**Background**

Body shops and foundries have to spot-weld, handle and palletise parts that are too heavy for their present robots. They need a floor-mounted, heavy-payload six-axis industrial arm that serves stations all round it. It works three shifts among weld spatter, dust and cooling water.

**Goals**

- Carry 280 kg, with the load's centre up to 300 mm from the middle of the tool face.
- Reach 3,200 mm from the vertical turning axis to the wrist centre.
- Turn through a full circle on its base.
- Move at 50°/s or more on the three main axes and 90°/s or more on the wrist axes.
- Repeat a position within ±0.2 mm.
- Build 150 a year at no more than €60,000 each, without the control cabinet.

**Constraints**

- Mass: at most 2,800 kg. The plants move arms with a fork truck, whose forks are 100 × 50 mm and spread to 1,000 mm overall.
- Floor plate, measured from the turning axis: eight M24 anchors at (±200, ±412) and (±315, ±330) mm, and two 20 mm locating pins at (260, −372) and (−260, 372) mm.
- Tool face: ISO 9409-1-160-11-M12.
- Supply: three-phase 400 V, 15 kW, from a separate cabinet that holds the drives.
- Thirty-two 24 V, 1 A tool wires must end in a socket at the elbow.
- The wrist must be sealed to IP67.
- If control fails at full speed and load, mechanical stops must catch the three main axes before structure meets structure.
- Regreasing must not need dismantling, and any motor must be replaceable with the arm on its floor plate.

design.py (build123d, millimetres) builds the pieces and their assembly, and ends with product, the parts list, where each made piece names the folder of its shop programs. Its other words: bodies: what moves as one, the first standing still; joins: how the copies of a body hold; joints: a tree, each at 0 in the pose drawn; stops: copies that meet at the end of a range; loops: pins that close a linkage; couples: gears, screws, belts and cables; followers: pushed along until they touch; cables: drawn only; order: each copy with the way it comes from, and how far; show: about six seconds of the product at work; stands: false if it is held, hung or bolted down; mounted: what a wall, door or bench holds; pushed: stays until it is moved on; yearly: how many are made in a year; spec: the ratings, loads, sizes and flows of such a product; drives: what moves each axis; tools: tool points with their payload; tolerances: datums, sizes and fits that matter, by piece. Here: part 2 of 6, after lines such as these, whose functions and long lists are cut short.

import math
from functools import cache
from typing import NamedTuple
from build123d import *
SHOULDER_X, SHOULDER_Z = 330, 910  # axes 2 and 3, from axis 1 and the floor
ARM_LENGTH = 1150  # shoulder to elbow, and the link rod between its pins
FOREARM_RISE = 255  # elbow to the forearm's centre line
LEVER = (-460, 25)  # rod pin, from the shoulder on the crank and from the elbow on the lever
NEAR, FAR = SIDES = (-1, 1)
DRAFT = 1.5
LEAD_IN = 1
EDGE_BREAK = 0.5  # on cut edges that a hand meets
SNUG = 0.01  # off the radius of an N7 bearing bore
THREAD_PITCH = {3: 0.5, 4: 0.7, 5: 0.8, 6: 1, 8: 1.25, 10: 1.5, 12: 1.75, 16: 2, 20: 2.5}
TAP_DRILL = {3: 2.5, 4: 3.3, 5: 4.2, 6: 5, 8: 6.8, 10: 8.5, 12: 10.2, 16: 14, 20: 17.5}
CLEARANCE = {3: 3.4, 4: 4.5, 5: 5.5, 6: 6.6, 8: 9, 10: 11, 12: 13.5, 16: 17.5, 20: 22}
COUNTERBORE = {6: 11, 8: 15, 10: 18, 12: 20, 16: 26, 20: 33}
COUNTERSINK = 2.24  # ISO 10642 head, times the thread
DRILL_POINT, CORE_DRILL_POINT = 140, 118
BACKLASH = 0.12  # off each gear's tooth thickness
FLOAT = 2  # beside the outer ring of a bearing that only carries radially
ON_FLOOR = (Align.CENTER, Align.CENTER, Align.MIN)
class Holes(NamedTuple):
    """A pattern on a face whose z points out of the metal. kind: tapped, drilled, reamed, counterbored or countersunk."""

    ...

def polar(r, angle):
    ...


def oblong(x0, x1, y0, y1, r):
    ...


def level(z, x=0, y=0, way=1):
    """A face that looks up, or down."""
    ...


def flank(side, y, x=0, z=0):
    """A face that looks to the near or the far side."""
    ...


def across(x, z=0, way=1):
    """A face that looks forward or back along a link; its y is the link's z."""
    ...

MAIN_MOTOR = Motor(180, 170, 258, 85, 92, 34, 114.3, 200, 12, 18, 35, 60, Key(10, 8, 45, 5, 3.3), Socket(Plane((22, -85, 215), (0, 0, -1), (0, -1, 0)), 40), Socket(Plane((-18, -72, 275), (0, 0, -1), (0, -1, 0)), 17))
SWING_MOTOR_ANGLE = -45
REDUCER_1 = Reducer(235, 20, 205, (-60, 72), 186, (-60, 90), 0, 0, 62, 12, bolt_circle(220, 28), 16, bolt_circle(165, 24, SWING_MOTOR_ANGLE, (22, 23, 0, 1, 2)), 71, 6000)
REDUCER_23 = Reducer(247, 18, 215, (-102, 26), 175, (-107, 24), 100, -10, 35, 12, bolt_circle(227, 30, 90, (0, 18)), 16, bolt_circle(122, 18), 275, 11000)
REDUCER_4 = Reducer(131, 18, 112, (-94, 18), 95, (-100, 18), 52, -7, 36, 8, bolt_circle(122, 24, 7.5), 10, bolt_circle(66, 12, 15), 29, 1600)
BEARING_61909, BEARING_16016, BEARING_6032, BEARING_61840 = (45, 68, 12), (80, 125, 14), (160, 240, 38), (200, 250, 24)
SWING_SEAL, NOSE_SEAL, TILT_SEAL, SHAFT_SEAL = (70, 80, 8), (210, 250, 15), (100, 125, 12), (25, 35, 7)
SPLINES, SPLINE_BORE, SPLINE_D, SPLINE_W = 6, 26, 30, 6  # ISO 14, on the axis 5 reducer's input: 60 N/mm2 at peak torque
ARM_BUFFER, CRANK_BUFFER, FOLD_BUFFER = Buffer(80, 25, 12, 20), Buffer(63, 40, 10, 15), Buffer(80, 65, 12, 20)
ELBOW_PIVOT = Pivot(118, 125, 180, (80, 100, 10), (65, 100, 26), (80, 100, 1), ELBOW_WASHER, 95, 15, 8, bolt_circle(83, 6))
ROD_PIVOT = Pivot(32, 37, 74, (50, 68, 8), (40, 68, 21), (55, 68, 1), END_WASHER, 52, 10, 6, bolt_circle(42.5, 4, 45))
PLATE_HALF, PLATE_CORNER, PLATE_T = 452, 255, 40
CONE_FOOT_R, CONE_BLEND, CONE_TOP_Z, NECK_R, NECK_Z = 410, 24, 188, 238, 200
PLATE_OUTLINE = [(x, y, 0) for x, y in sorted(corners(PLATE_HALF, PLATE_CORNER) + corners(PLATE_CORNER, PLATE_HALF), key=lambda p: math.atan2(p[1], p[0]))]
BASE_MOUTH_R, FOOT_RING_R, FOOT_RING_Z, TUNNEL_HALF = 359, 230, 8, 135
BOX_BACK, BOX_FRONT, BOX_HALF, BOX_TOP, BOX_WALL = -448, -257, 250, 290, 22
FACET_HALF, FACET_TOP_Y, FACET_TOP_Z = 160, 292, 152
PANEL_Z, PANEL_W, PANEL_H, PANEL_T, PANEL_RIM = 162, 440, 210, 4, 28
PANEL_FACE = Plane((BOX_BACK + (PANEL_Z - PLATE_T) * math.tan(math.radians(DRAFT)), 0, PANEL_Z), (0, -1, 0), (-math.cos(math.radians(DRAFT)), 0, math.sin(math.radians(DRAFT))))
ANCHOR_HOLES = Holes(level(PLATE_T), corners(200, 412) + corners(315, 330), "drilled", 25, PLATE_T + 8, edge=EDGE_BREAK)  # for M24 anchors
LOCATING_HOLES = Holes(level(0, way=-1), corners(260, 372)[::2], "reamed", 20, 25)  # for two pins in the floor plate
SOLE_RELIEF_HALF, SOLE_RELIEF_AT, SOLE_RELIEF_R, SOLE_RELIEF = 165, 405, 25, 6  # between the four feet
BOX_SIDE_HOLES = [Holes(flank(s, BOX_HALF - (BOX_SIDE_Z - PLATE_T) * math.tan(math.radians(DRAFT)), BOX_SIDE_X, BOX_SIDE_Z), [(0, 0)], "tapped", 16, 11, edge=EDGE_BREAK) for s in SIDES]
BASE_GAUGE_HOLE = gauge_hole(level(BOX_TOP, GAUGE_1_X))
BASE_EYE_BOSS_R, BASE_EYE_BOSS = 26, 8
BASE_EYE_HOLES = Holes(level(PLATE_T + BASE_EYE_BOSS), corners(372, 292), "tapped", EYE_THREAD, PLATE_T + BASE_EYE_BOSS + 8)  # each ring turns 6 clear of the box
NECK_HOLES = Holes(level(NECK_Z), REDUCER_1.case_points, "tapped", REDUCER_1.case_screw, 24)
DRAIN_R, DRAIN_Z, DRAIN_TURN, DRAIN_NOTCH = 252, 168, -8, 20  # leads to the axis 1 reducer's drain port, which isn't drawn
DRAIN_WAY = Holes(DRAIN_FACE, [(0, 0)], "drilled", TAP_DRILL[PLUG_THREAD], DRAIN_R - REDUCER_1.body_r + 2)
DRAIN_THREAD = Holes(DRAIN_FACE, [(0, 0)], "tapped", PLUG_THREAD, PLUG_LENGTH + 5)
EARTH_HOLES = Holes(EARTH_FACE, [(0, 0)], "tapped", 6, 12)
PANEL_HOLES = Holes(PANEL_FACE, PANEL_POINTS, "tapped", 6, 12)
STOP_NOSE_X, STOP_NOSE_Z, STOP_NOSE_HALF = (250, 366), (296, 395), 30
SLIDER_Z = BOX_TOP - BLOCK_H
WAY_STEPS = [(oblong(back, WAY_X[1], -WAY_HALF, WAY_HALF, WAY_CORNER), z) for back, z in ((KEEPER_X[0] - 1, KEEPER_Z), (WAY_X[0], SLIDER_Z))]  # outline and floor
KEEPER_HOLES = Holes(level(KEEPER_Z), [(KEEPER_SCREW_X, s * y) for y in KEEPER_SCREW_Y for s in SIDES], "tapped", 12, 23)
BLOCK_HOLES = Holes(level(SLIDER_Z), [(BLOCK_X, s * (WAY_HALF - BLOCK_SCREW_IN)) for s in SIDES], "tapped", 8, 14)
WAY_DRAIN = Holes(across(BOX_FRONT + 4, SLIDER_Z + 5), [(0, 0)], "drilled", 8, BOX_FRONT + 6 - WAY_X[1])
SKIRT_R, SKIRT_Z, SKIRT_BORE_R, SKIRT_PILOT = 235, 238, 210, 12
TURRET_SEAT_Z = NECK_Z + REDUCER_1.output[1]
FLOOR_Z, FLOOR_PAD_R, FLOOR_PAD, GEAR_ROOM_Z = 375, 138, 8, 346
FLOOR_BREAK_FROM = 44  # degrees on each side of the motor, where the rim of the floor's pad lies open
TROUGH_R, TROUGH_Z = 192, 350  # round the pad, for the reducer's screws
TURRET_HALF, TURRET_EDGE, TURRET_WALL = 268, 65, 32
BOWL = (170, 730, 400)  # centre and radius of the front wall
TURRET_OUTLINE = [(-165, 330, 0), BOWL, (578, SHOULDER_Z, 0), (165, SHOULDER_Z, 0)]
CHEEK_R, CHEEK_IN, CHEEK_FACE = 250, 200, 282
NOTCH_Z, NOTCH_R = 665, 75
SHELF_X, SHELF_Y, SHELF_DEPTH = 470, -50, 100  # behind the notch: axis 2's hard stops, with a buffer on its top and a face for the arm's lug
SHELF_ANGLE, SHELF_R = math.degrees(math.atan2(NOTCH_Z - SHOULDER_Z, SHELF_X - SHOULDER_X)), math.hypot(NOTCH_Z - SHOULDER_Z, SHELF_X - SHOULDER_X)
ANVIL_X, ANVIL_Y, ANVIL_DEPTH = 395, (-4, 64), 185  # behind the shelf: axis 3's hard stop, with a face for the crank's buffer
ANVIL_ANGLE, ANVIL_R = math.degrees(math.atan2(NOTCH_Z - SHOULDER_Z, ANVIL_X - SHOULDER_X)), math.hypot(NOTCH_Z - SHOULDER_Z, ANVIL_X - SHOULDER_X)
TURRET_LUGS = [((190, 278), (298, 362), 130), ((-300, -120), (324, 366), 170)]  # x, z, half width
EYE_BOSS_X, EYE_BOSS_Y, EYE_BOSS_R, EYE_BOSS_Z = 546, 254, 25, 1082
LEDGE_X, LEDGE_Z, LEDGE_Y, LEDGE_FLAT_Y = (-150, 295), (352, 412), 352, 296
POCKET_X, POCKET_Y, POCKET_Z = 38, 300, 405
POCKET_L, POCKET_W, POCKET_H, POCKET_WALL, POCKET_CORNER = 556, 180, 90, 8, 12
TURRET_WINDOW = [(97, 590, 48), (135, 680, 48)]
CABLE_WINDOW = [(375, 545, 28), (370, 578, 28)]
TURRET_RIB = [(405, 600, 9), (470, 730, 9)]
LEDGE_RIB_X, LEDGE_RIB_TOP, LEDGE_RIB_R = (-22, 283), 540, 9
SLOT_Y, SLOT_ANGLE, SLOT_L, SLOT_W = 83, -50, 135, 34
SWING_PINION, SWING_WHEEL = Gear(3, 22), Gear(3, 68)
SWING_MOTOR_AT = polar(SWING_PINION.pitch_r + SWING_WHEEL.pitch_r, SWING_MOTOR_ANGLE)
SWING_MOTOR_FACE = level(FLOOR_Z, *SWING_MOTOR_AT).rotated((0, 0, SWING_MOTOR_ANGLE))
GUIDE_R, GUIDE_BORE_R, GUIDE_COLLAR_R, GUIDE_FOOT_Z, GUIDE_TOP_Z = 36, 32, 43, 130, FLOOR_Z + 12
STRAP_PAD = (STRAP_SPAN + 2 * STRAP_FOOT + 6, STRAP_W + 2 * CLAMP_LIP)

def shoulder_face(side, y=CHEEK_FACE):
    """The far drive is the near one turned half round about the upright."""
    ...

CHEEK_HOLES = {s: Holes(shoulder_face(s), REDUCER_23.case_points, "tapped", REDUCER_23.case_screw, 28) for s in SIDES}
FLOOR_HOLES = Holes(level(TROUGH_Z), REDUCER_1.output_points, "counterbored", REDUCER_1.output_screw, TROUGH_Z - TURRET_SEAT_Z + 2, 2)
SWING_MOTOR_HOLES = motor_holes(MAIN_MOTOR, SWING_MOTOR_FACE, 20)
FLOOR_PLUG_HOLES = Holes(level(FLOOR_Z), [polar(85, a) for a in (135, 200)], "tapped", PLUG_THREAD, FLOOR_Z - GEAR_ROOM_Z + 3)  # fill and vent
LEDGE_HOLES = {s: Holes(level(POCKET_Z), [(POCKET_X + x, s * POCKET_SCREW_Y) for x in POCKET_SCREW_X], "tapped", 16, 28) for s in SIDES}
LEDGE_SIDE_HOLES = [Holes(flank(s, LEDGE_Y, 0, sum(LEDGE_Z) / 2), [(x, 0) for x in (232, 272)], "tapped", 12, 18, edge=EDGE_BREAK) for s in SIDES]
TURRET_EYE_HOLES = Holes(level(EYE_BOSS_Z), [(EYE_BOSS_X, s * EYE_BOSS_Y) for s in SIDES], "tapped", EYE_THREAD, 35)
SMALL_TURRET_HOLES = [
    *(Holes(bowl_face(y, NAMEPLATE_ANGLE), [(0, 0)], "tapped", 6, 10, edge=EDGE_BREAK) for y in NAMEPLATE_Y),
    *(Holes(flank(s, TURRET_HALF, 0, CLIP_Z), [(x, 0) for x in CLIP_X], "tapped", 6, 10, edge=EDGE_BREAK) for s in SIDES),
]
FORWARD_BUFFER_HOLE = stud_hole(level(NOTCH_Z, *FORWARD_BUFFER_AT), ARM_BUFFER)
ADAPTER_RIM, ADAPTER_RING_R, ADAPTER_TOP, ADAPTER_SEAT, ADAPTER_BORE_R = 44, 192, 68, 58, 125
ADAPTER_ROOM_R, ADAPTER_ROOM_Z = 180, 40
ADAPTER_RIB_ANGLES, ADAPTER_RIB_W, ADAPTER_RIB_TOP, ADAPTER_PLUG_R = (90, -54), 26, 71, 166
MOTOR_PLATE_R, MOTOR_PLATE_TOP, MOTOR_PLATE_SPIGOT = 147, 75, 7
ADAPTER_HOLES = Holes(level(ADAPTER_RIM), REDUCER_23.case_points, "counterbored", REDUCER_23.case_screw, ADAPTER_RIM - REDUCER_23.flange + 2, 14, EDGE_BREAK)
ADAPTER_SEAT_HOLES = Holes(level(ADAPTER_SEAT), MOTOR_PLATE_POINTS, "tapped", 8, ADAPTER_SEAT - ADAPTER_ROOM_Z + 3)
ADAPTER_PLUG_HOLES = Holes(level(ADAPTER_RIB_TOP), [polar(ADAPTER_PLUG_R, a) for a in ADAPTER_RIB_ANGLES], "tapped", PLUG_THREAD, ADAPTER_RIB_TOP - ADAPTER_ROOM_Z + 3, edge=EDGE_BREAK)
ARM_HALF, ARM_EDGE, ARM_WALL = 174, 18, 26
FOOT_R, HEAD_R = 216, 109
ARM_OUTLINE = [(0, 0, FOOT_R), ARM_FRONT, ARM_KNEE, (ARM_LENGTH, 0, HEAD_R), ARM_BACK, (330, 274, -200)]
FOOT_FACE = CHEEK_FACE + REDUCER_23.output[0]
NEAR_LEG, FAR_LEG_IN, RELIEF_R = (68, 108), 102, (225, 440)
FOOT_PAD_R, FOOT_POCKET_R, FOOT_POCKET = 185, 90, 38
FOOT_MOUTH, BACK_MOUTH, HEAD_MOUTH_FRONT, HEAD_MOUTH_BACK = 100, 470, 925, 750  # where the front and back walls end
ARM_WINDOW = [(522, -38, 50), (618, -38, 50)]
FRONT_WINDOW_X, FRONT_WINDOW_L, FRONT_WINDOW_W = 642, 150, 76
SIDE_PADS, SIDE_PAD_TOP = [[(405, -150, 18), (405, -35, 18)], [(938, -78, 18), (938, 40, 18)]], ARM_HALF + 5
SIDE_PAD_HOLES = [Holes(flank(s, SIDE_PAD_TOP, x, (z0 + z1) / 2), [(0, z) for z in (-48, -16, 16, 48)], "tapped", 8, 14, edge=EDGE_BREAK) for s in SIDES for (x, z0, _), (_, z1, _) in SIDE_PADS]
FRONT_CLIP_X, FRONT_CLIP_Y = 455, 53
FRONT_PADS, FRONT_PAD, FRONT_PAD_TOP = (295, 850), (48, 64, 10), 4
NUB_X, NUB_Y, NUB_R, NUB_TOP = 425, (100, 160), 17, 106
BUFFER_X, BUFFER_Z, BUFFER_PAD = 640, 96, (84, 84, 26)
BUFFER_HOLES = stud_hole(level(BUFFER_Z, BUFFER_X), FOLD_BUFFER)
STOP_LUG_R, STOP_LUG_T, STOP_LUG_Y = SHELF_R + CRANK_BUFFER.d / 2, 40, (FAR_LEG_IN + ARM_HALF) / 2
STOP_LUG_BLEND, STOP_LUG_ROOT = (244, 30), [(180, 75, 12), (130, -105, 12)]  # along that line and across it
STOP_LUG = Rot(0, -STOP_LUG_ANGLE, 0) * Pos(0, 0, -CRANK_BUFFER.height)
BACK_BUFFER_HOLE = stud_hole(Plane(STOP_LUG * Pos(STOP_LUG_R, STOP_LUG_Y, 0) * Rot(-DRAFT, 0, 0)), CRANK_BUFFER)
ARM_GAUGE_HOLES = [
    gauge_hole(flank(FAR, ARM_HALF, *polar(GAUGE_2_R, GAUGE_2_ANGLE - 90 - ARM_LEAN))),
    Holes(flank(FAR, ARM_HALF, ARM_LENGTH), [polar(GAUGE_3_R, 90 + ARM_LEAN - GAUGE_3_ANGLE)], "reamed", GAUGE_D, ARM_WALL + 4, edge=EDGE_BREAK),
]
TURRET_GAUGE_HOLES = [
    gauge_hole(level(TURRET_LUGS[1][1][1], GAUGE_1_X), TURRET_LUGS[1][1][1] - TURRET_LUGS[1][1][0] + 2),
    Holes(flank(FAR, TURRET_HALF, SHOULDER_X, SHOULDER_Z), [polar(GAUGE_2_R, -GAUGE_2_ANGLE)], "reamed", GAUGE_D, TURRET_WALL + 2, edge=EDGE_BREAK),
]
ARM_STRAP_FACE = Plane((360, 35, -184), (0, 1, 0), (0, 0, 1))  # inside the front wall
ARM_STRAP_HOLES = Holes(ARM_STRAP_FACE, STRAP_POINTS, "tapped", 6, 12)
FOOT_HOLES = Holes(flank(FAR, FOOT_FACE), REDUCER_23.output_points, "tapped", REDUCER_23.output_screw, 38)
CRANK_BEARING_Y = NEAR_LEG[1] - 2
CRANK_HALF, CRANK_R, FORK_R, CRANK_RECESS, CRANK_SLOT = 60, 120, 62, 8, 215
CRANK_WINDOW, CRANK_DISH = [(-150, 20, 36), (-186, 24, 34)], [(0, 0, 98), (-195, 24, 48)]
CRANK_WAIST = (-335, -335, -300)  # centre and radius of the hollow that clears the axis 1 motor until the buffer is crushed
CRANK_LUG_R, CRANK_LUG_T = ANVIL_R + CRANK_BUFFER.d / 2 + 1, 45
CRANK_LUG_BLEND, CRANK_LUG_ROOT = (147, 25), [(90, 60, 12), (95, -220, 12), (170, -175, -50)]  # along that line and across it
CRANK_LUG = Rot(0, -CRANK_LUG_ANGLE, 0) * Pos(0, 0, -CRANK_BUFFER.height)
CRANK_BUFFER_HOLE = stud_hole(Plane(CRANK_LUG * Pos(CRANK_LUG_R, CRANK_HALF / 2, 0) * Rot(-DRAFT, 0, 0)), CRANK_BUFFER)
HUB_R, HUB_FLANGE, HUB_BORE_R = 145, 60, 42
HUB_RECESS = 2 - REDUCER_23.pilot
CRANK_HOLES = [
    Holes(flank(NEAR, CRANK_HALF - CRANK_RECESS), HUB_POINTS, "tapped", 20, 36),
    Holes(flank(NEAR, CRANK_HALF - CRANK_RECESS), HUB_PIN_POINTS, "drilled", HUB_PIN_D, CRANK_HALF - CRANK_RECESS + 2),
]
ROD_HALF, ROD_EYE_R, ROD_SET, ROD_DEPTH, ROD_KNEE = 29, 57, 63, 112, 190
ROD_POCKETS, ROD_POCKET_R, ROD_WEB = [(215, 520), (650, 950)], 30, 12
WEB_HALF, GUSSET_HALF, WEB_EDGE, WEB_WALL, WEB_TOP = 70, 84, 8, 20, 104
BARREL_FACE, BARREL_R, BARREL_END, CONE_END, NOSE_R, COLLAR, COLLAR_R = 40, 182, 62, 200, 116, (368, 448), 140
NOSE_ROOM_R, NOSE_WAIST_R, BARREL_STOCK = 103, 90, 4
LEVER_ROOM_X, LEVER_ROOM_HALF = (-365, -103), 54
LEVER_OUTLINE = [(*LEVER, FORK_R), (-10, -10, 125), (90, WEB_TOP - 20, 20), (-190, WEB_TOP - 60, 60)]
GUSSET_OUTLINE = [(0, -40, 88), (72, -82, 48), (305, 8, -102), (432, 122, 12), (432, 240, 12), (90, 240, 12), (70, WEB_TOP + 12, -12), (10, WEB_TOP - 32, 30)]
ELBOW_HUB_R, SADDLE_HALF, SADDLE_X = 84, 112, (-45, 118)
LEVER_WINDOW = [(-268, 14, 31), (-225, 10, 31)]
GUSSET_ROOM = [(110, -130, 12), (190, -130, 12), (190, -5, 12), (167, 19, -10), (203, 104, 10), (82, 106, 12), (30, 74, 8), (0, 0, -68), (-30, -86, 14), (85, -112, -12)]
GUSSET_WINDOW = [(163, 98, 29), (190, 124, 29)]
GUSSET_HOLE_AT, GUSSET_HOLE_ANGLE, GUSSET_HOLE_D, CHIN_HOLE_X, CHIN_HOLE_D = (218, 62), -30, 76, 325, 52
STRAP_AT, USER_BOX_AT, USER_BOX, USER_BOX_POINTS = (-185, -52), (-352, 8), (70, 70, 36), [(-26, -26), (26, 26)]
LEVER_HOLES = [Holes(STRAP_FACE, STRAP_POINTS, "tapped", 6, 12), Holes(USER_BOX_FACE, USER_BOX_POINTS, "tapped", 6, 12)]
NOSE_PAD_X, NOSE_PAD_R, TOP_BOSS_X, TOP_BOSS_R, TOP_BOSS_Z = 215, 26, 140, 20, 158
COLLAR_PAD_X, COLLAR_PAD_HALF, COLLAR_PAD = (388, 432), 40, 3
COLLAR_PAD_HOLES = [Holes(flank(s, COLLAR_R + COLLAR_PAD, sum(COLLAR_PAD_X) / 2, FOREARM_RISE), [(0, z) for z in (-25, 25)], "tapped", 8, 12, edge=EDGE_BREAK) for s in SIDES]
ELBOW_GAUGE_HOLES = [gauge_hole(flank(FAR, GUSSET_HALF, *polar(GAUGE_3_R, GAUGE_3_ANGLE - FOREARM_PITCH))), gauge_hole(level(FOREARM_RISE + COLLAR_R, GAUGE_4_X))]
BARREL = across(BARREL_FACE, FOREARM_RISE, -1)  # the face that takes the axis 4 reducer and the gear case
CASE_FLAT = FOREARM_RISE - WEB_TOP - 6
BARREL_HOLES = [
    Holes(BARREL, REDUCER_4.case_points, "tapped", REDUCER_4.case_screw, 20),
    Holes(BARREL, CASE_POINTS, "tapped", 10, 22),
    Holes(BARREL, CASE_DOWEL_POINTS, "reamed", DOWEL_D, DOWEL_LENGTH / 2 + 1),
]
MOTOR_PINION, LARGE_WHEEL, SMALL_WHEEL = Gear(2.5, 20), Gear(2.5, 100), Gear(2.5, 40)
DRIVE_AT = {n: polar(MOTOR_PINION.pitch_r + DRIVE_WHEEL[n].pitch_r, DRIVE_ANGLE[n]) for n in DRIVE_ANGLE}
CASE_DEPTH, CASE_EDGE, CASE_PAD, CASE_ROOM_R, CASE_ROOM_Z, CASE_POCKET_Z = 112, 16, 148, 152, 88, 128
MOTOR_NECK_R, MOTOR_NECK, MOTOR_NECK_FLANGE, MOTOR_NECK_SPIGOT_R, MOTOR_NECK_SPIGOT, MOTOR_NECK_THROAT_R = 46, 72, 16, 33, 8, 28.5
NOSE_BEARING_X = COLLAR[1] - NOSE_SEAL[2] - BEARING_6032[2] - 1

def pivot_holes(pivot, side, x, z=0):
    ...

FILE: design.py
# ================================================================ Modelling helpers
def belt(circles, inset=0):
    """The face inside a line drawn anticlockwise round circles (x, y, r): r = 0 is a corner, r < 0 a hollow."""
    circles = [(Vector(x, y), r - inset) for x, y, r in circles]
    normals = []
    for (a, ra), (b, rb) in zip(circles, circles[1:] + circles[:1]):
        normals.append(math.degrees(math.atan2((b - a).Y, (b - a).X) - math.acos((ra - rb) / (b - a).length)))
    edges = []
    for k, (centre, r) in enumerate(circles):
        arrive, leave = normals[k - 1], normals[k]
        sweep = (leave - arrive) % 360 if r > 0 else -((arrive - leave) % 360)
        if r:
            edges.append(Edge.make_three_point_arc(*(centre + Vector(polar(r, arrive + sweep * t)) for t in (0, 0.5, 1))))
        after, r_after = circles[(k + 1) % len(circles)]
        edges.append(Edge.make_line(centre + Vector(polar(r, leave)), after + Vector(polar(r_after, leave))))
    return Face(Wire(edges))


def teardrop(row):
    """Three circles (x, r) in a row, as a belt takes them."""
    return [(x, 0, r) for x, r in (*row, row[1])]


def chamfered(profile):
    """A corner (r, z, c) becomes the two ends of its chamfer."""
    points = []
    for before, corner, after in zip(profile[-1:] + profile[:-1], profile, profile[1:] + profile[:1]):
        here = Vector(corner[:2])
        ends = [here + (Vector(p[:2]) - here).normalized() * corner[2] for p in (before, after)] if len(corner) > 2 else [here]
        points += [(p.X, p.Y) for p in ends]
    return points


def spin(profile, on=Plane.XY, mode=Mode.ADD, rounds=()):
    """Revolves a half section (r, z) about the plane's z; rounds: (number of a corner, radius)."""
    points = [on.from_local_coords((r, 0, z)) for r, z in chamfered(profile)]
    section = Face(Wire.make_polygon(points))
    for k, radius in rounds:
        section = section.fillet_2d(radius, [section.vertices().sort_by_distance(points[k])[0]])
    return revolve(section, Axis(on.origin, on.z_dir), mode=mode)


def bore(face, *steps):
    """Cuts steps (radius, depth) into a face, each with its lead-in."""
    profile, top = [(0, 1), (steps[0][0] + LEAD_IN, 1)], 0
    for r, depth in steps:
        profile += [(r + LEAD_IN, -top), (r, -top - LEAD_IN), (r, -depth)]
        top = depth
    spin(profile + [(0, -top)], face, Mode.SUBTRACT)


def boss(face, circles, height, mode=Mode.ADD):
    """A drafted pad that rises from a face: round a belt of circles, or one circle."""
    x, y, r = circles[0]
    sketch = belt(circles) if len(circles) > 1 else Pos(x, y) * Face(Wire.make_circle(r))
    return extrude(face * sketch, height, dir=face.z_dir, taper=DRAFT, mode=mode)


def side_boss(side, circles, y0, y1, mode=Mode.ADD):
    """The same on a link's near or far side, from y0 out to y1; its circles are (x, z, r)."""
    return boss(flank(side, y0), circles if side == NEAR else [(x, -z, r) for x, z, r in circles[::-1]], y1 - y0, mode)


def mound(top, length, width, height, mode=Mode.ADD):
    """A pad under that face, which spreads toward the wall it stands on."""
    outline = oblong(-length / 2, length / 2, -width / 2, width / 2, 10)
    loft([top.offset(-height) * belt(outline, -0.6 * height), top * belt(outline)], mode=mode)


def slab(circles, half, edge=0, inset=0):
    """A side outline drawn out to both sides of the parting, with draft and rounded edges."""
    with BuildPart() as part:
        extrude(Plane.XZ * belt(circles, inset), half, dir=(0, NEAR, 0), taper=DRAFT)
        if edge:
            fillet(part.faces().sort_by(Axis.Y)[0].edges(), edge)
        mirror(about=Plane.XZ)
    return part.part


def drilled_depth(holes):
    """How deep the drill's full diameter goes."""
    return holes.depth + {"tapped": 2 * THREAD_PITCH.get(holes.size, 0), "reamed": 2}.get(holes.kind, 0)


def drill_size(holes):
    if holes.kind in ("drilled", "reamed"):
        return holes.size - 0.2 * (holes.kind == "reamed")
    return (TAP_DRILL if holes.kind == "tapped" else CLEARANCE)[holes.size]


def cut_holes(*patterns, point=DRILL_POINT):
    """Threads are plain, at their major diameter."""
    for holes in patterns:
        r, end = drill_size(holes) / 2, drilled_depth(holes)
        if holes.kind == "counterbored":
            mouth = [(COUNTERBORE[holes.size] / 2, 0), (COUNTERBORE[holes.size] / 2, -holes.head), (r, -holes.head)]
        elif holes.kind == "countersunk":
            mouth = [(COUNTERSINK * holes.size / 2, 0), (r, r - COUNTERSINK * holes.size / 2)]
        elif holes.kind == "drilled":
            mouth = [(r, 0)]
        else:
            mouth = [(holes.size / 2, 0), (holes.size / 2, -holes.depth), (r, -holes.depth)]
        if holes.edge:
            mouth[:1] = [(mouth[0][0] + holes.edge, 0), (mouth[0][0], -holes.edge)]
        profile = [(0, 1), (mouth[0][0], 1), *mouth, (r, -end), (0, -end - r / math.tan(math.radians(point / 2)))]
        form = Solid.revolve(Face(Wire.make_polygon([(a, 0, b) for a, b in profile])), 360, Axis.Z)
        with Locations(*seats(holes)):
            add(form, mode=Mode.SUBTRACT)


def rim_of(part, face):
    """The outline of a piece's flat face that lies in that plane, round its origin."""
    flats = [f for f in part.faces().filter_by(GeomType.PLANE) if face.contains(f.center(), 0.001) and f.normal_at().dot(face.z_dir) > 0.999]
    return min((f.outer_wire() for f in flats), key=lambda wire: (wire.bounding_box().center() - face.origin).length)


def break_section(r):
    """What is cut off the rim of a round boss; it runs on through the draft of its wall."""
    return [(r - EDGE_BREAK, 0), (r + EDGE_BREAK / 2, -1.5 * EDGE_BREAK), (r + EDGE_BREAK / 2, 0)]


def break_rims(piece, *faces):
    for face in faces:
        edges = rim_of(piece.part, face).edges()
        if len(edges) == 1:
            spin(break_section(edges[0].radius), face, Mode.SUBTRACT)
        else:
            chamfer(edges, EDGE_BREAK)


def seats(holes, rise=0):
    """Where a pattern's screws stand, so far above its face."""
    return [holes.face.location * Pos(x, y, rise) for x, y in holes.points]


def gear_outline(gear):
    """Involute teeth, 20 degrees; the first stands on +x."""
    pressure, root_r = math.radians(20), gear.pitch_r - 1.25 * gear.module
    base_r = gear.pitch_r * math.cos(pressure)

    def half_angle(r):
        roll = math.acos(min(base_r / r, 1))
        return math.degrees((math.pi * gear.module / 2 - BACKLASH) / (2 * gear.pitch_r) + math.tan(pressure) - pressure - math.tan(roll) + roll)

    start_r, step = max(base_r, root_r + 0.3 * gear.module), 360 / gear.teeth
    radii = [start_r + (gear.tip_r - start_r) * t for t in (0, 0.2, 0.45, 0.7, 1)]
    foot = half_angle(start_r) + math.degrees(0.2 * gear.module / root_r)
    edges = []
    for k in range(gear.teeth):
        rising, falling = ([Vector(polar(r, k * step + s * half_angle(r))) for r in radii] for s in SIDES)
        root = [Vector(polar(root_r, k * step + a)) for a in (-foot, foot, step / 2, step - foot)]
        edges += [Edge.make_line(root[0], rising[0]), Edge.make_spline(rising), Edge.make_three_point_arc(rising[-1], polar(gear.tip_r, k * step), falling[-1])]
        edges += [Edge.make_spline(falling[::-1]), Edge.make_line(falling[0], root[1]), Edge.make_three_point_arc(*root[1:])]
    return Face(Wire(edges))


def cut_teeth(gear, z0, z1):
    gaps = Face(Wire.make_circle(gear.tip_r + 1), [gear_outline(gear).outer_wire()])
    extrude(level(z0 - 1) * gaps, z1 - z0 + 2, dir=(0, 0, 1), mode=Mode.SUBTRACT)


def hub_keyway(key, bore_d, z0, z1, turn=0):
    with Locations(Pos(0, 0, z0) * Rot(0, 0, turn)):
        Box(bore_d / 2 + key.proud, key.width, z1 - z0, align=(Align.MIN, Align.CENTER, Align.MIN), mode=Mode.SUBTRACT)


def key_seat(key, shaft_d, z, turn=0):
    """The floor of a keyway on a shaft's +x side, or so far round from it."""
    return Plane((*polar(shaft_d / 2 - key.sunk, turn), z), (0, 0, 1), (*polar(1, turn), 0))


def key_outline(key):
    return belt([(s * (key.length - key.width) / 2, 0, key.width / 2) for s in SIDES])


def shaft_keyway(key, shaft_d, z, turn=0):
    seat = key_seat(key, shaft_d, z, turn)
    extrude(seat * key_outline(key), key.height, dir=seat.z_dir, mode=Mode.SUBTRACT)


def splines(z0, z1, play=0, mode=Mode.ADD):
    """The straight-sided teeth of a spline shaft, or their ways in a hub."""
    with BuildSketch(level(z0), mode=Mode.PRIVATE) as section:
        with PolarLocations(0, SPLINES):
            Rectangle(SPLINE_D, SPLINE_W + play, align=(Align.MIN, Align.CENTER))
        Circle(SPLINE_D / 2 + 4 * play, mode=Mode.INTERSECT)
    extrude(section.sketch, z1 - z0, dir=(0, 0, 1), mode=mode)


def seat_r(bearing):
    return bearing[1] / 2 - SNUG


def pivot_seat(pivot):
    """The bore in a fork's ear: one size for bearing and seal, so that both ears are bored in line."""
    return pivot.bearing[1] / 2, pivot.face - pivot.ear + 2


# ================================================================ Castings: the outer body, the room inside it, then the machining
BASE_CONE = [(0, 0), (CONE_FOOT_R, 0), (CONE_FOOT_R, PLATE_T), (NECK_R + 1, CONE_TOP_Z), (NECK_R, NECK_Z), (0, NECK_Z)]


@cache
def base_body():
    with BuildPart() as body:
        boss(Plane.XY, PLATE_OUTLINE, PLATE_T)
        fillet(body.faces().sort_by(Axis.Z)[-1].edges(), 3)
        spin([(0, PLATE_T / 2), *((CONE_FOOT_R + CONE_BLEND, z) for z in (PLATE_T / 2, PLATE_T)), *BASE_CONE[2:]], rounds=[(3, CONE_BLEND)])
        for x, y in BASE_EYE_HOLES.points:
            boss(level(PLATE_T), [(x, y, BASE_EYE_BOSS_R)], BASE_EYE_BOSS)
        notch = oblong(DRAIN_R - 1, CONE_FOOT_R, -DRAIN_NOTCH / 2 - 1, DRAIN_NOTCH / 2 + 1, 4)  # a square start for the drain's drill
        boss(Plane(Rot(0, 0, DRAIN_TURN) * level(NECK_Z, way=-1).location), notch, NECK_Z - DRAIN_Z + DRAIN_NOTCH / 2, Mode.SUBTRACT)
        with BuildPart():  # the flats on both sides
            foot, top = belt(oblong(-FACET_HALF - 4, FACET_HALF + 4, -CONE_FOOT_R - CONE_BLEND / 2, CONE_FOOT_R + CONE_BLEND / 2, 14)), belt(oblong(-FACET_HALF, FACET_HALF, -FACET_TOP_Y, FACET_TOP_Y, 14))
            loft([level(PLATE_T) * foot, level(FACET_TOP_Z) * top])
        with BuildPart() as box:
            boss(level(PLATE_T), oblong(BOX_BACK, -20, -BOX_HALF, BOX_HALF, 14), BOX_TOP - PLATE_T)
            step = [(BOX_FRONT + 16, CONE_TOP_Z + 12, 12), (100, CONE_TOP_Z + 12, 12), (100, BOX_TOP + 30, 12), (BOX_FRONT + 12, BOX_TOP + 30, 12)]
            extrude(Plane.XZ * belt(step), BOX_HALF + 10, both=True, mode=Mode.SUBTRACT)
            fillet(box.faces().sort_by(Axis.Z)[-1].edges(), 8)
    return body.part


@cache
def base_room():
    """Open to the floor, to the reducer's seat and to the connector panel."""
    with BuildPart() as room:
        boss(level(BOX_WALL), oblong(BOX_FRONT - 60, -20 - BOX_WALL, BOX_WALL - BOX_HALF, BOX_HALF - BOX_WALL, 20), CONE_TOP_Z - 2 * BOX_WALL)
        spin(BASE_CONE, mode=Mode.SUBTRACT)
        foot_ring = [(BASE_MOUTH_R, FOOT_RING_Z), (FOOT_RING_R, FOOT_RING_Z), (FOOT_RING_R, PLATE_T), (BASE_MOUTH_R - 8, PLATE_T), (BASE_MOUTH_R - 8, PLATE_T + 6)]
        spin([(0, 0), (BASE_MOUTH_R, 0), *foot_ring, (REDUCER_1.body_r + 8, NECK_Z - 48), (0, NECK_Z - 48)])
        boss(level(BOX_WALL), oblong(BOX_BACK + BOX_WALL, BOX_FRONT - BOX_WALL, BOX_WALL - BOX_HALF, BOX_HALF - BOX_WALL, 20), SLIDER_Z - 2 * BOX_WALL)
        boss(level(BOX_WALL), oblong(BOX_FRONT - 60, -100, -TUNNEL_HALF, TUNNEL_HALF, 20), FACET_TOP_Z - 2 * BOX_WALL + 30)
        window = belt(oblong(PANEL_RIM - PANEL_W / 2, PANEL_W / 2 - PANEL_RIM, PANEL_RIM - PANEL_H / 2, PANEL_H / 2 - PANEL_RIM, 15))
        extrude(PANEL_FACE.offset(10) * window, BOX_WALL + 20, dir=-PANEL_FACE.z_dir)
    return room.part


NECK_BORE = REDUCER_1.body_r, 55


def make_base():
    with BuildPart() as base:
        add(base_body())
        add(base_room(), mode=Mode.SUBTRACT)
        bore(level(NECK_Z), NECK_BORE)
        for outline, floor in WAY_STEPS:
            extrude(level(floor) * belt(outline), BOX_TOP - floor, dir=(0, 0, 1), mode=Mode.SUBTRACT)
        relief = belt(oblong(-SOLE_RELIEF_HALF, SOLE_RELIEF_HALF, SOLE_RELIEF_AT, PLATE_HALF + 2 * SOLE_RELIEF_R, SOLE_RELIEF_R))
        for turn in range(0, 360, 90):
            extrude(Rot(0, 0, turn) * relief, SOLE_RELIEF, dir=(0, 0, 1), mode=Mode.SUBTRACT)
        break_rims(base, level(0, way=-1), level(NECK_Z))
        chamfer([e for e in base.edges().filter_by_position(Axis.Z, SOLE_RELIEF - 0.1, SOLE_RELIEF + 0.1) if e.length > 2 * SOLE_RELIEF_HALF - 1], EDGE_BREAK)
        chamfer(base.faces().sort_by(Axis.Z)[-1].inner_wires()[0].edges(), EDGE_BREAK)
        cut_holes(NECK_HOLES, ANCHOR_HOLES, LOCATING_HOLES, BASE_EYE_HOLES, PANEL_HOLES, EARTH_HOLES, DRAIN_WAY, DRAIN_THREAD, BASE_GAUGE_HOLE, *BOX_SIDE_HOLES)
        cut_holes(KEEPER_HOLES, BLOCK_HOLES, WAY_DRAIN)
    return base.part


@cache
def turret_body():
    with BuildPart() as body:
        with BuildPart() as shell:
            extrude(Plane.XZ * belt(TURRET_OUTLINE), TURRET_HALF, dir=(0, NEAR, 0), taper=DRAFT)
            rim = shell.faces().sort_by(Axis.Y)[0].edges()
            fillet([e for e in rim if e.center().Z < SHOULDER_Z - 20 and (e.center().X > BOWL[0] or e.center().Z < FLOOR_Z)], TURRET_EDGE)
        side_boss(NEAR, [(SHOULDER_X, SHOULDER_Z, CHEEK_R + 2)], CHEEK_IN, CHEEK_FACE)
        side_boss(NEAR, TURRET_RIB, TURRET_HALF - 20, TURRET_HALF + 9)
        for x in LEDGE_RIB_X:
            side_boss(NEAR, [(x, z, LEDGE_RIB_R) for z in (POCKET_Z - 10, LEDGE_RIB_TOP)], TURRET_HALF - 40, TURRET_HALF + 9)
        side_boss(NEAR, oblong(*LEDGE_X, *LEDGE_Z, 12), CHEEK_IN - 20, LEDGE_Y)
        eye_boss = [(EYE_BOSS_X, NEAR * EYE_BOSS_Y, EYE_BOSS_R), (EYE_BOSS_X + EYE_BOSS_R + 2, NEAR * CHEEK_IN, 0), (EYE_BOSS_X - EYE_BOSS_R - 2, NEAR * CHEEK_IN, 0)]
        extrude(level(SHOULDER_Z + 40) * belt(eye_boss), EYE_BOSS_Z - SHOULDER_Z - 40, dir=(0, 0, 1))
        mirror(about=Plane.XZ)
        add([slab(oblong(*x, *z, 12), half, 8) for x, z, half in TURRET_LUGS])
        add(slab(oblong(*STOP_NOSE_X, *STOP_NOSE_Z, 12), STOP_NOSE_HALF))
        spin([(0, SKIRT_Z), (SKIRT_R, SKIRT_Z), (SKIRT_R, FLOOR_Z - FLOOR_PAD), (0, FLOOR_Z - FLOOR_PAD)])
    return body.part


def slot_plane(side):
    x, z = polar(BOWL[2] + 15, SLOT_ANGLE)
    out = Vector(x, 0, z).normalized()
    return Plane((BOWL[0] + x, side * SLOT_Y, BOWL[1] + z), out.cross(Vector(0, 1, 0)), out)


@cache
def turret_room():
    """Open above and behind, with the notch through which the lower arm swings forward."""
    floor, inner = FLOOR_Z - FLOOR_PAD, TURRET_HALF - TURRET_WALL
    with BuildPart() as room:
        with BuildPart() as well:
            outline = [(-260, floor, 0), (BOWL[0], BOWL[1] + 5, BOWL[1] + 5 - floor), (545, SHOULDER_Z + 30, 0), (40, SHOULDER_Z + 30, 0)]
            extrude(Plane.XZ * belt(outline), inner, both=True)
            rim = well.faces().sort_by(Axis.Y)[0].edges() + well.faces().sort_by(Axis.Y)[-1].edges()
            fillet([e for e in rim if e.center().Z < SHOULDER_Z and (e.center().X > BOWL[0] or e.center().Z < FLOOR_Z)], TURRET_EDGE - TURRET_WALL)
            for side in SIDES:
                side_boss(side, [(SHOULDER_X, SHOULDER_Z, CHEEK_R + 2)], CHEEK_IN, CHEEK_FACE, Mode.SUBTRACT)
            spin([(0, TROUGH_Z), (TROUGH_R - 2, TROUGH_Z), (TROUGH_R, floor + 1), (0, floor + 1)], rounds=[(1, 6)])
            with Locations(level(TROUGH_Z)):
                Cylinder(FLOOR_PAD_R, FLOOR_Z - TROUGH_Z, align=ON_FLOOR, mode=Mode.SUBTRACT)
            with Locations(SWING_MOTOR_FACE.offset(TROUGH_Z - FLOOR_Z)):
                Box(MAIN_MOTOR.frame + 4, MAIN_MOTOR.frame + 4, FLOOR_Z - TROUGH_Z, align=ON_FLOOR, mode=Mode.SUBTRACT)
            for x, angle, depth, (y0, y1) in ((SHELF_X, SHELF_ANGLE, SHELF_DEPTH, (SHELF_Y, inner)), (ANVIL_X, ANVIL_ANGLE, ANVIL_DEPTH, ANVIL_Y)):
                out, down = polar(depth, angle)
                wedge = [(x, NOTCH_Z, 0), (x + out, NOTCH_Z + down, 0), (SHELF_X + SHELF_DEPTH, NOTCH_Z + down, 0), (SHELF_X + SHELF_DEPTH, NOTCH_Z, 0)]
                extrude(flank(NEAR, -y0) * belt(wedge), y1 - y0, dir=(0, FAR, 0), mode=Mode.SUBTRACT)
        notch = belt(oblong(-CHEEK_IN, CHEEK_IN, NOTCH_Z, SHOULDER_Z + 2 * CHEEK_R, NOTCH_R))
        extrude(across(SHOULDER_X) * notch, CHEEK_R + 10, both=True)
        for side in SIDES:
            for window in (TURRET_WINDOW, CABLE_WINDOW):
                side_boss(side, window, inner - 25, TURRET_HALF + 50)
            slot = belt([(s * (SLOT_L - SLOT_W) / 2, 0, SLOT_W / 2) for s in SIDES])
            extrude(slot_plane(side) * slot, TURRET_WALL + 35, dir=-slot_plane(side).z_dir)
    return room.part


def swing_gear_room():
    """Round the axis 1 wheel and its pinion."""
    outline = belt([(0, 0, SWING_WHEEL.tip_r + 8), (*SWING_MOTOR_AT, SWING_PINION.tip_r + 7)])
    return Solid.extrude(level(SKIRT_Z + 10) * outline, (0, 0, GEAR_ROOM_Z - SKIRT_Z - 10))


CHEEK_BORE = REDUCER_23.body_r, CHEEK_FACE - CHEEK_IN + 2
SKIRT_BORE = (SKIRT_BORE_R, TURRET_SEAT_Z - SKIRT_Z - SKIRT_PILOT), (REDUCER_1.output_r, TURRET_SEAT_Z - SKIRT_Z)
GUIDE_SEAT, SWING_MOTOR_SEAT = ((r, FLOOR_Z - GEAR_ROOM_Z + 2) for r in (GUIDE_R, MAIN_MOTOR.pilot_d / 2))


def make_turret():
    with BuildPart() as turret:
        add(turret_body())
        add(turret_room(), mode=Mode.SUBTRACT)
        break_rims(turret, level(SKIRT_Z, way=-1), *(shoulder_face(side) for side in SIDES))
        pad_rim = Face(Wire.make_polygon([(r, 0, FLOOR_Z + z) for r, z in break_section(FLOOR_PAD_R)]))
        revolve(pad_rim.rotate(Axis.Z, SWING_MOTOR_ANGLE + FLOOR_BREAK_FROM), Axis.Z, 360 - 2 * FLOOR_BREAK_FROM, mode=Mode.SUBTRACT)
        for side in SIDES:
            bore(shoulder_face(side), CHEEK_BORE)
            with Locations((POCKET_X, side * (LEDGE_FLAT_Y + POCKET_W / 2), POCKET_Z)):
                Box(POCKET_L, POCKET_W, POCKET_H, align=ON_FLOOR, mode=Mode.SUBTRACT)
        bore(level(SKIRT_Z, way=-1), *SKIRT_BORE)
        add(swing_gear_room(), mode=Mode.SUBTRACT)
        bore(level(FLOOR_Z), GUIDE_SEAT)
        bore(SWING_MOTOR_FACE, SWING_MOTOR_SEAT)
        cut_holes(*CHEEK_HOLES.values(), *LEDGE_HOLES.values(), FLOOR_HOLES, FLOOR_PLUG_HOLES, SWING_MOTOR_HOLES, TURRET_EYE_HOLES)
        cut_holes(FORWARD_BUFFER_HOLE, *TURRET_GAUGE_HOLES, *SMALL_TURRET_HOLES, *LEDGE_SIDE_HOLES)
    return turret.part


@cache
def adapter_body():
    r, foot = REDUCER_23.flange_r, REDUCER_23.flange
    with BuildPart() as body:
        profile = [(0, foot), (r, foot), (r - 1, ADAPTER_RIM), (ADAPTER_RING_R + 8, ADAPTER_RIM), (ADAPTER_RING_R, ADAPTER_TOP), (0, ADAPTER_TOP)]
        spin(profile, rounds=[(2, 4), (3, 5), (4, 10)])
        for angle in ADAPTER_RIB_ANGLES:
            boss(level(ADAPTER_RIM - 2), [(*polar(at, angle), ADAPTER_RIB_W / 2) for at in (ADAPTER_PLUG_R, ADAPTER_RING_R + 18)], ADAPTER_RIB_TOP - ADAPTER_RIM + 2)
    return body.part


def adapter_room():
    with BuildPart() as room:
        spin([(0, REDUCER_23.flange), (ADAPTER_ROOM_R + 2, REDUCER_23.flange), (ADAPTER_ROOM_R, ADAPTER_ROOM_Z), (0, ADAPTER_ROOM_Z)], rounds=[(2, 5)])
    return room.part


ADAPTER_PILOT = REDUCER_23.body_r, REDUCER_23.body[1] - REDUCER_23.flange + 1
ADAPTER_BORE = (MOTOR_PLATE_R + 3, ADAPTER_TOP - ADAPTER_SEAT), (ADAPTER_BORE_R, ADAPTER_TOP - ADAPTER_ROOM_Z + 2)


def make_motor_adapter():
    with BuildPart() as adapter:
        add(adapter_body())
        add(adapter_room(), mode=Mode.SUBTRACT)
        bore(level(REDUCER_23.flange, way=-1), ADAPTER_PILOT)
        bore(level(ADAPTER_TOP), *ADAPTER_BORE)
        break_rims(adapter, level(REDUCER_23.flange, way=-1))
        cut_holes(ADAPTER_HOLES, ADAPTER_SEAT_HOLES, ADAPTER_PLUG_HOLES)
    return adapter.part

def arm_front(x):
    """The lower arm's front face at x, on the parting."""
    edge = belt(ARM_OUTLINE).outer_wire()
    point = min((edge @ (k / 600) for k in range(600)), key=lambda p: abs(p.X - x) + 1000 * (p.Y > 0))
    way = edge.tangent_at(point)
    return Plane((point.X, 0, point.Y), (way.X, 0, way.Y), (way.Y, 0, -way.X))


def front_holes():
    """For hose clips: in the upper pad, and in the wall below the window."""
    wall = arm_front(FRONT_CLIP_X)
    beside = wall.offset(-FRONT_CLIP_Y * math.tan(math.radians(DRAFT))), [(0, FRONT_CLIP_Y * wall.y_dir.Y)]
    return [Holes(face, points, "tapped", 8, 14, edge=EDGE_BREAK) for face, points in ((arm_front(FRONT_PADS[1]).offset(FRONT_PAD_TOP), [(0, 0)]), beside)]


def stop_lug(grow=0):
    """Its side outline, from inside the foot to its tip: straight under the buffer, and deepest at the root."""
    r, tip, slope = 12, STOP_LUG_R + CRANK_BUFFER.d / 2, STOP_LUG_Y * math.tan(math.radians(DRAFT))
    blend_at, blend = STOP_LUG_BLEND
    circles = [(tip + slope - r, slope - r, r), (blend_at, slope + blend, -blend), *STOP_LUG_ROOT, (tip + slope - r, r - STOP_LUG_T - slope, r)]
    return [(p.X, p.Z, r + grow) for x, z, r in circles for p in [(STOP_LUG * Pos(x, 0, z)).position]]


@cache
def arm_body():
    with BuildPart() as body:
        add(slab(ARM_OUTLINE, ARM_HALF))
        relief = [(0, NEAR_LEG[1]), (RELIEF_R[0], NEAR_LEG[1]), (RELIEF_R[1], ARM_HALF), (RELIEF_R[1] + 150, ARM_HALF), (RELIEF_R[1] + 150, ARM_HALF + 9), (0, ARM_HALF + 9)]
        spin(relief, flank(NEAR, 0), Mode.SUBTRACT, rounds=[(1, 150), (2, 300)])
        walls = [f for f in body.faces() if abs(f.normal_at().Y) < 0.1]
        fillet([e for f in walls for e in f.edges() if min(abs(v.Y) for v in e.vertices()) > NEAR_LEG[0]], ARM_EDGE)
        side_boss(FAR, stop_lug(), 0, ARM_HALF)
        side_boss(FAR, [(0, 0, FOOT_PAD_R)], ARM_HALF - 5, FOOT_FACE)
        boss(flank(NEAR, -FOOT_FACE), [(0, 0, FOOT_POCKET_R)], FOOT_POCKET, Mode.SUBTRACT)
        for side in SIDES:
            side_boss(side, [(ARM_LENGTH, 0, ELBOW_PIVOT.cap_r + 3)], ARM_HALF - 20, ELBOW_PIVOT.face)
            for pad in SIDE_PADS:
                side_boss(side, pad, ARM_HALF - 22, SIDE_PAD_TOP)
        add(slab([(NUB_X, NUB_TOP - NUB_R, NUB_R), (NUB_X, 40, NUB_R + 3)], NUB_Y[1], 6))
        for x in FRONT_PADS:
            mound(arm_front(x).offset(FRONT_PAD_TOP), *FRONT_PAD)
        mound(BUFFER_HOLES.face, *BUFFER_PAD)
    return body.part


@cache
def arm_room():
    """A box, forked at the head for the elbow and at the foot for the crank."""
    inner = ARM_HALF - ARM_WALL
    with BuildPart() as room:
        add(slab(ARM_OUTLINE, inner, 12, ARM_WALL))
        add(slab([(HEAD_MOUTH_FRONT + 23, -230, 25), (ARM_LENGTH + 130, -150, 25), (ARM_LENGTH + 130, 140, 25), (HEAD_MOUTH_BACK + 25, 140, 25), (HEAD_MOUTH_BACK + 25, -40, 25), (HEAD_MOUTH_FRONT - 22, -105, -20)], inner - 2, 20))
        near_leg = [(0, NEAR_LEG[0]), (RELIEF_R[0] + 20, NEAR_LEG[0]), (RELIEF_R[1] + 20, inner + 2), (0, inner + 2)]
        far_leg = [(0, FAR_LEG_IN), (FOOT_R - 30, FAR_LEG_IN), (FOOT_R + 110, inner + 2), (0, inner + 2)]
        spin(near_leg, flank(NEAR, 0), Mode.SUBTRACT)
        spin(far_leg, flank(FAR, 0), Mode.SUBTRACT)
        with BuildPart() as mouth:
            outline = [(-FOOT_R - 20, -FOOT_R - 20, 50), (FOOT_MOUTH - 40, -FOOT_R - 20, 50), (FOOT_MOUTH + 70, -60, -60), (BACK_MOUTH - 50, 50, 50), (BACK_MOUTH - 50, FOOT_R, 50), (-FOOT_R - 20, FOOT_R + 20, 50)]
            side_boss(NEAR, outline, 0, NEAR_LEG[0] + 1)
            side_boss(FAR, outline, 0, FAR_LEG_IN + 1)
            fillet([e for e in mouth.edges() if e.center().Y < -NEAR_LEG[0] or e.center().Y > FAR_LEG_IN], 40)
        side_boss(FAR, stop_lug(10), -1, FAR_LEG_IN + 1)
        add(slab(oblong(NUB_X - 45, NUB_X + 52, 30, NUB_TOP + 40, 15), NUB_Y[0], 8))
        for side in SIDES:
            side_boss(side, [(ARM_LENGTH, 0, HEAD_R + 2)], ELBOW_PIVOT.ear, ARM_HALF, Mode.SUBTRACT)
            side_boss(side, [(x, z, r + 1) for x, z, r in ARM_WINDOW], inner - 10, ARM_HALF + 50)
        front = arm_front(FRONT_WINDOW_X).offset(8)
        slot = belt([(s * (FRONT_WINDOW_L - FRONT_WINDOW_W) / 2, 0, FRONT_WINDOW_W / 2) for s in SIDES])
        extrude(front * slot, ARM_WALL + 20, dir=-front.z_dir)
        mound(ARM_STRAP_FACE, *STRAP_PAD, 16, Mode.SUBTRACT)
    return room.part


# The two shoulder reducers locate arm and crank endwise; the bearing between them floats in the arm
CRANK_SEAT = (BEARING_61840[1] / 2, NEAR_LEG[1] - CRANK_BEARING_Y + BEARING_61840[2] + FLOAT), (BEARING_61840[1] / 2 - 6, NEAR_LEG[1] - NEAR_LEG[0] + 3)


def make_lower_arm():
    with BuildPart() as arm:
        add(arm_body())
        add(arm_room(), mode=Mode.SUBTRACT)
        break_rims(arm, flank(FAR, FOOT_FACE), *(flank(side, ELBOW_PIVOT.face, ARM_LENGTH) for side in SIDES))
        bore(flank(FAR, FOOT_FACE), (REDUCER_23.pilot_r, HUB_RECESS))
        bore(flank(NEAR, NEAR_LEG[1]), *CRANK_SEAT)
        for side in SIDES:
            bore(flank(side, ELBOW_PIVOT.face, ARM_LENGTH), pivot_seat(ELBOW_PIVOT))
            cut_holes(pivot_holes(ELBOW_PIVOT, side, ARM_LENGTH))
        cut_holes(FOOT_HOLES, BUFFER_HOLES, BACK_BUFFER_HOLE, ARM_STRAP_HOLES, *front_holes(), *SIDE_PAD_HOLES, *ARM_GAUGE_HOLES)
    return arm.part


def crank_lug():
    """Its side outline: straight under the buffer, and deepest at the root."""
    r, tip, face = 12, CRANK_LUG_R + CRANK_BUFFER.d / 2, CRANK_HALF / 2 * math.tan(math.radians(DRAFT))
    blend_at, blend = CRANK_LUG_BLEND
    circles = [(tip - r + 2, face - r, r), (blend_at, face + blend, -blend), *CRANK_LUG_ROOT, (tip - 2 * r, r - CRANK_LUG_T, r)]
    return [(p.X, p.Z, r) for x, z, r in circles for p in [(CRANK_LUG * Pos(x, 0, z)).position]]


@cache
def crank_body():
    with BuildPart() as body:
        add(slab([(0, 0, CRANK_R + 2), (*LEVER, FORK_R + 3), CRANK_WAIST], CRANK_HALF, 8))
        side_boss(FAR, crank_lug(), 0, CRANK_HALF)
        for side in SIDES:
            side_boss(side, [(*LEVER, ROD_PIVOT.cap_r + 3)], CRANK_HALF - 10, ROD_PIVOT.face)
    return body.part


@cache
def crank_room():
    """The fork for the rod, and a dish on the far side with two openings through its floor."""
    x, z = LEVER
    with BuildPart() as room:
        add(slab([(x - 70, z - 90, 20), (x + 60, z - 90, 20), (x + CRANK_SLOT, z + 100, 20), (x - 70, z + 100, 20)], ROD_PIVOT.ear))
        side_boss(NEAR, CRANK_WINDOW, 0, CRANK_HALF + 30)
        side_boss(NEAR, [(0, 0, HUB_BORE_R)], 0, CRANK_HALF + 30)
        side_boss(FAR, CRANK_DISH, 0, CRANK_HALF + 30)
    return room.part


HUB_SEAT = BEARING_61840[0] / 2, CRANK_RECESS


def make_crank():
    with BuildPart() as crank:
        add(crank_body())
        add(crank_room(), mode=Mode.SUBTRACT)
        break_rims(crank, *(flank(side, ROD_PIVOT.face, *LEVER) for side in SIDES))
        bore(flank(NEAR, CRANK_HALF), HUB_SEAT)
        for side in SIDES:
            bore(flank(side, ROD_PIVOT.face, *LEVER), pivot_seat(ROD_PIVOT))
            cut_holes(pivot_holes(ROD_PIVOT, side, *LEVER))
        cut_holes(*CRANK_HOLES, CRANK_BUFFER_HOLE)
    return crank.part


@cache
def rod_body():
    """Set back from the line of its pins, so that it clears the lower arm."""
    front, back, far_knee = ROD_SET - ROD_DEPTH / 2, ROD_SET + ROD_DEPTH / 2, ARM_LENGTH - ROD_KNEE
    outline = [(0, 0, ROD_EYE_R), (ROD_KNEE, front - 80, -80), (far_knee, front - 80, -80), (ARM_LENGTH, 0, ROD_EYE_R), (far_knee, back - 80, 80), (ROD_KNEE, back - 80, 80)]
    with BuildPart() as body:
        add(slab(outline, ROD_HALF, 7))
        for side in SIDES:
            for x in (0, ARM_LENGTH):
                side_boss(side, [(x, 0, ROD_EYE_R - 10)], ROD_HALF - 5, ROD_PIVOT.hub)
            for start, end in ROD_POCKETS:
                pocket = [(start, ROD_SET, ROD_POCKET_R), (end, ROD_SET, ROD_POCKET_R)]
                loft([Plane.XZ.offset(-side * y) * belt(pocket, inset) for y, inset in ((ROD_HALF, 0), (ROD_WEB, 7))], mode=Mode.SUBTRACT)
    return body.part


def make_link_rod():
    with BuildPart() as rod:
        add(rod_body())
        for side in SIDES:
            for x in (0, ARM_LENGTH):
                bore(flank(side, ROD_PIVOT.hub, x), (ROD_PIVOT.bearing[0] / 2, ROD_PIVOT.hub))
    return rod.part


FOREARM_AXIS = across(0, FOREARM_RISE)


@cache
def elbow_body():
    with BuildPart() as body:
        start = BARREL_FACE - BARREL_STOCK
        barrel = [(0, start), (BARREL_R, start), (BARREL_R, BARREL_END + 12), (NOSE_R, CONE_END), (NOSE_R, COLLAR[0] - 8), (COLLAR_R, COLLAR[0]), (COLLAR_R, COLLAR[1]), (0, COLLAR[1])]
        spin(barrel, FOREARM_AXIS, rounds=[(2, 50), (3, 80), (4, 10), (5, 12)])
        add([slab(LEVER_OUTLINE, WEB_HALF, WEB_EDGE), slab(GUSSET_OUTLINE, GUSSET_HALF, WEB_EDGE)])
        add(slab([(0, 0, ELBOW_HUB_R + 6), (SADDLE_X[1] - 30, 20, 30), (SADDLE_X[1] - 15, 190, 15), (BARREL_END + 8, 190, 15), (BARREL_END - 22, WEB_TOP + 14, -12), (SADDLE_X[0] + 20, WEB_TOP - 18, 20)], SADDLE_HALF, 10))
        for side in SIDES:
            side_boss(side, [(0, 0, ELBOW_HUB_R - 14)], SADDLE_HALF - 10, ELBOW_PIVOT.hub)
            side_boss(side, [(*LEVER, ROD_PIVOT.cap_r + 2)], WEB_HALF - 10, ROD_PIVOT.face)
            side_boss(side, [(NOSE_PAD_X - 50, FOREARM_RISE, NOSE_PAD_R - 8), (NOSE_PAD_X, FOREARM_RISE, NOSE_PAD_R)], NOSE_R - 15, NOSE_R + 16)
            side_boss(side, oblong(*COLLAR_PAD_X, FOREARM_RISE - COLLAR_PAD_HALF, FOREARM_RISE + COLLAR_PAD_HALF, 8), COLLAR_R - 12, COLLAR_R + COLLAR_PAD)
        for (x, z), (w, h) in ((STRAP_AT, STRAP_PAD), (USER_BOX_AT, USER_BOX[:2])):
            side_boss(FAR, oblong(x - w / 2, x + w / 2, z - h / 2, z + h / 2, 6), WEB_HALF - 10, ROD_PIVOT.face)
        spin([(0, 0), (TOP_BOSS_R + 8, 0), (TOP_BOSS_R, 45), (0, 45)], level(FOREARM_RISE + TOP_BOSS_Z - 42, TOP_BOSS_X))
    return body.part


def gusset_hole_plane():
    x, z = polar(1, GUSSET_HOLE_ANGLE)
    return Plane((GUSSET_HOLE_AT[0], 0, GUSSET_HOLE_AT[1]), (0, 1, 0), (x, 0, z))


@cache
def elbow_rooms():
    """The bore for the forearm's spindle; the hollow gusset; the lever, a channel that is open below."""
    inner, (x, z) = GUSSET_HALF - WEB_WALL, LEVER
    with BuildPart() as barrel:
        spin([(0, 60), (REDUCER_4.body_r + 8, 60 + 18), (REDUCER_4.body_r + 8, 135), (NOSE_WAIST_R, CONE_END - 20), (NOSE_WAIST_R, CONE_END), (NOSE_ROOM_R, CONE_END + 30), (NOSE_ROOM_R, NOSE_BEARING_X + 5), (0, NOSE_BEARING_X + 5)], FOREARM_AXIS)
        with Locations((CHIN_HOLE_X, 0, WEB_TOP - 25)):
            Cylinder(CHIN_HOLE_D / 2, FOREARM_RISE - WEB_TOP, align=ON_FLOOR)
    with BuildPart() as gusset:
        add(slab(GUSSET_ROOM, inner, 6))
        for side in SIDES:
            side_boss(side, [(a, b, r + 1) for a, b, r in GUSSET_WINDOW], 0, GUSSET_HALF + 35)
        with Locations(gusset_hole_plane()):
            Cylinder(GUSSET_HOLE_D / 2, 80)
    with BuildPart() as lever:
        add(slab([(x - 75, z - 90, 15), (-88, -165, 15), (-88, WEB_TOP - WEB_WALL - 15, 15), (x + 110, z + 60, -20), (x + 60, z + 95, 15), (x - 75, z + 95, 15)], ROD_PIVOT.ear))
        add(slab(oblong(*LEVER_ROOM_X, -165, WEB_TOP - WEB_WALL - 14, 15), LEVER_ROOM_HALF, 8))
        for side in SIDES:
            side_boss(side, [(a, b, r + 1) for a, b, r in LEVER_WINDOW], ROD_PIVOT.ear - 5, WEB_HALF + 35)
    return barrel.part, gusset.part, lever.part


BARREL_BORE, BARREL_BREAK_TO = (REDUCER_4.body_r, 42), CASE_FLAT - 12
# The axis 4 reducer locates the spindle endwise; the bearing floats behind the seal, which has a seat of its own
NOSE_SEAT = (NOSE_SEAL[1] / 2, NOSE_SEAL[2]), (BEARING_6032[1] / 2, COLLAR[1] - NOSE_BEARING_X + FLOAT)


def make_elbow_housing():
    with BuildPart() as housing:
        add(elbow_body())
        add(list(elbow_rooms()), mode=Mode.SUBTRACT)
        with Locations((BARREL_FACE, 0, FOREARM_RISE - CASE_FLAT - 2)):
            Box(20, 3 * BARREL_R, 3 * BARREL_R, align=(Align.MAX, Align.CENTER, Align.MIN), mode=Mode.SUBTRACT)
        break_rims(housing, FOREARM_AXIS.offset(COLLAR[1]), *(face for side in SIDES for face in (flank(side, ELBOW_PIVOT.hub), flank(side, ROD_PIVOT.face, *LEVER))))
        with BuildPart(mode=Mode.SUBTRACT):  # the barrel's rim is broken as far down as a cutter clears the saddle
            spin(break_section(BARREL_R), BARREL)
            with Locations((BARREL_FACE, 0, FOREARM_RISE - BARREL_BREAK_TO)):
                Box(20, 3 * BARREL_R, 3 * BARREL_R, align=ON_FLOOR, mode=Mode.INTERSECT)
        bore(BARREL, BARREL_BORE)
        bore(FOREARM_AXIS.offset(COLLAR[1]), *NOSE_SEAT)
        for side in SIDES:
            bore(flank(side, ELBOW_PIVOT.hub), (ELBOW_PIVOT.bearing[0] / 2, ELBOW_PIVOT.hub))
            bore(flank(side, ROD_PIVOT.face, *LEVER), pivot_seat(ROD_PIVOT))
            cut_holes(pivot_holes(ROD_PIVOT, side, *LEVER))
        cut_holes(*BARREL_HOLES, *LEVER_HOLES, *COLLAR_PAD_HOLES, *ELBOW_GAUGE_HOLES)
    return housing.part


@cache
def gear_case_body():
    with BuildPart() as body:
        with BuildSketch():
            Circle(BARREL_R)
            with Locations((0, -CASE_FLAT)):
                Rectangle(2 * BARREL_R, BARREL_R, align=(Align.CENTER, Align.MAX), mode=Mode.SUBTRACT)
        extrude(amount=CASE_DEPTH, taper=DRAFT)
        fillet(body.faces().sort_by(Axis.Z)[-1].edges().filter_by(GeomType.CIRCLE), CASE_EDGE)
        for n in (4, 5):
            boss(Plane.XY, [(*DRIVE_AT[n], MOTOR_NECK_R + 5)], CASE_PAD)
        boss(level(CASE_DEPTH - 10), [(0, 0, SMALL_WHEEL.tip_r + 20), (*DRIVE_AT[6], MOTOR_NECK_R + 4)], CASE_PAD - CASE_DEPTH + 10)
    return body.part
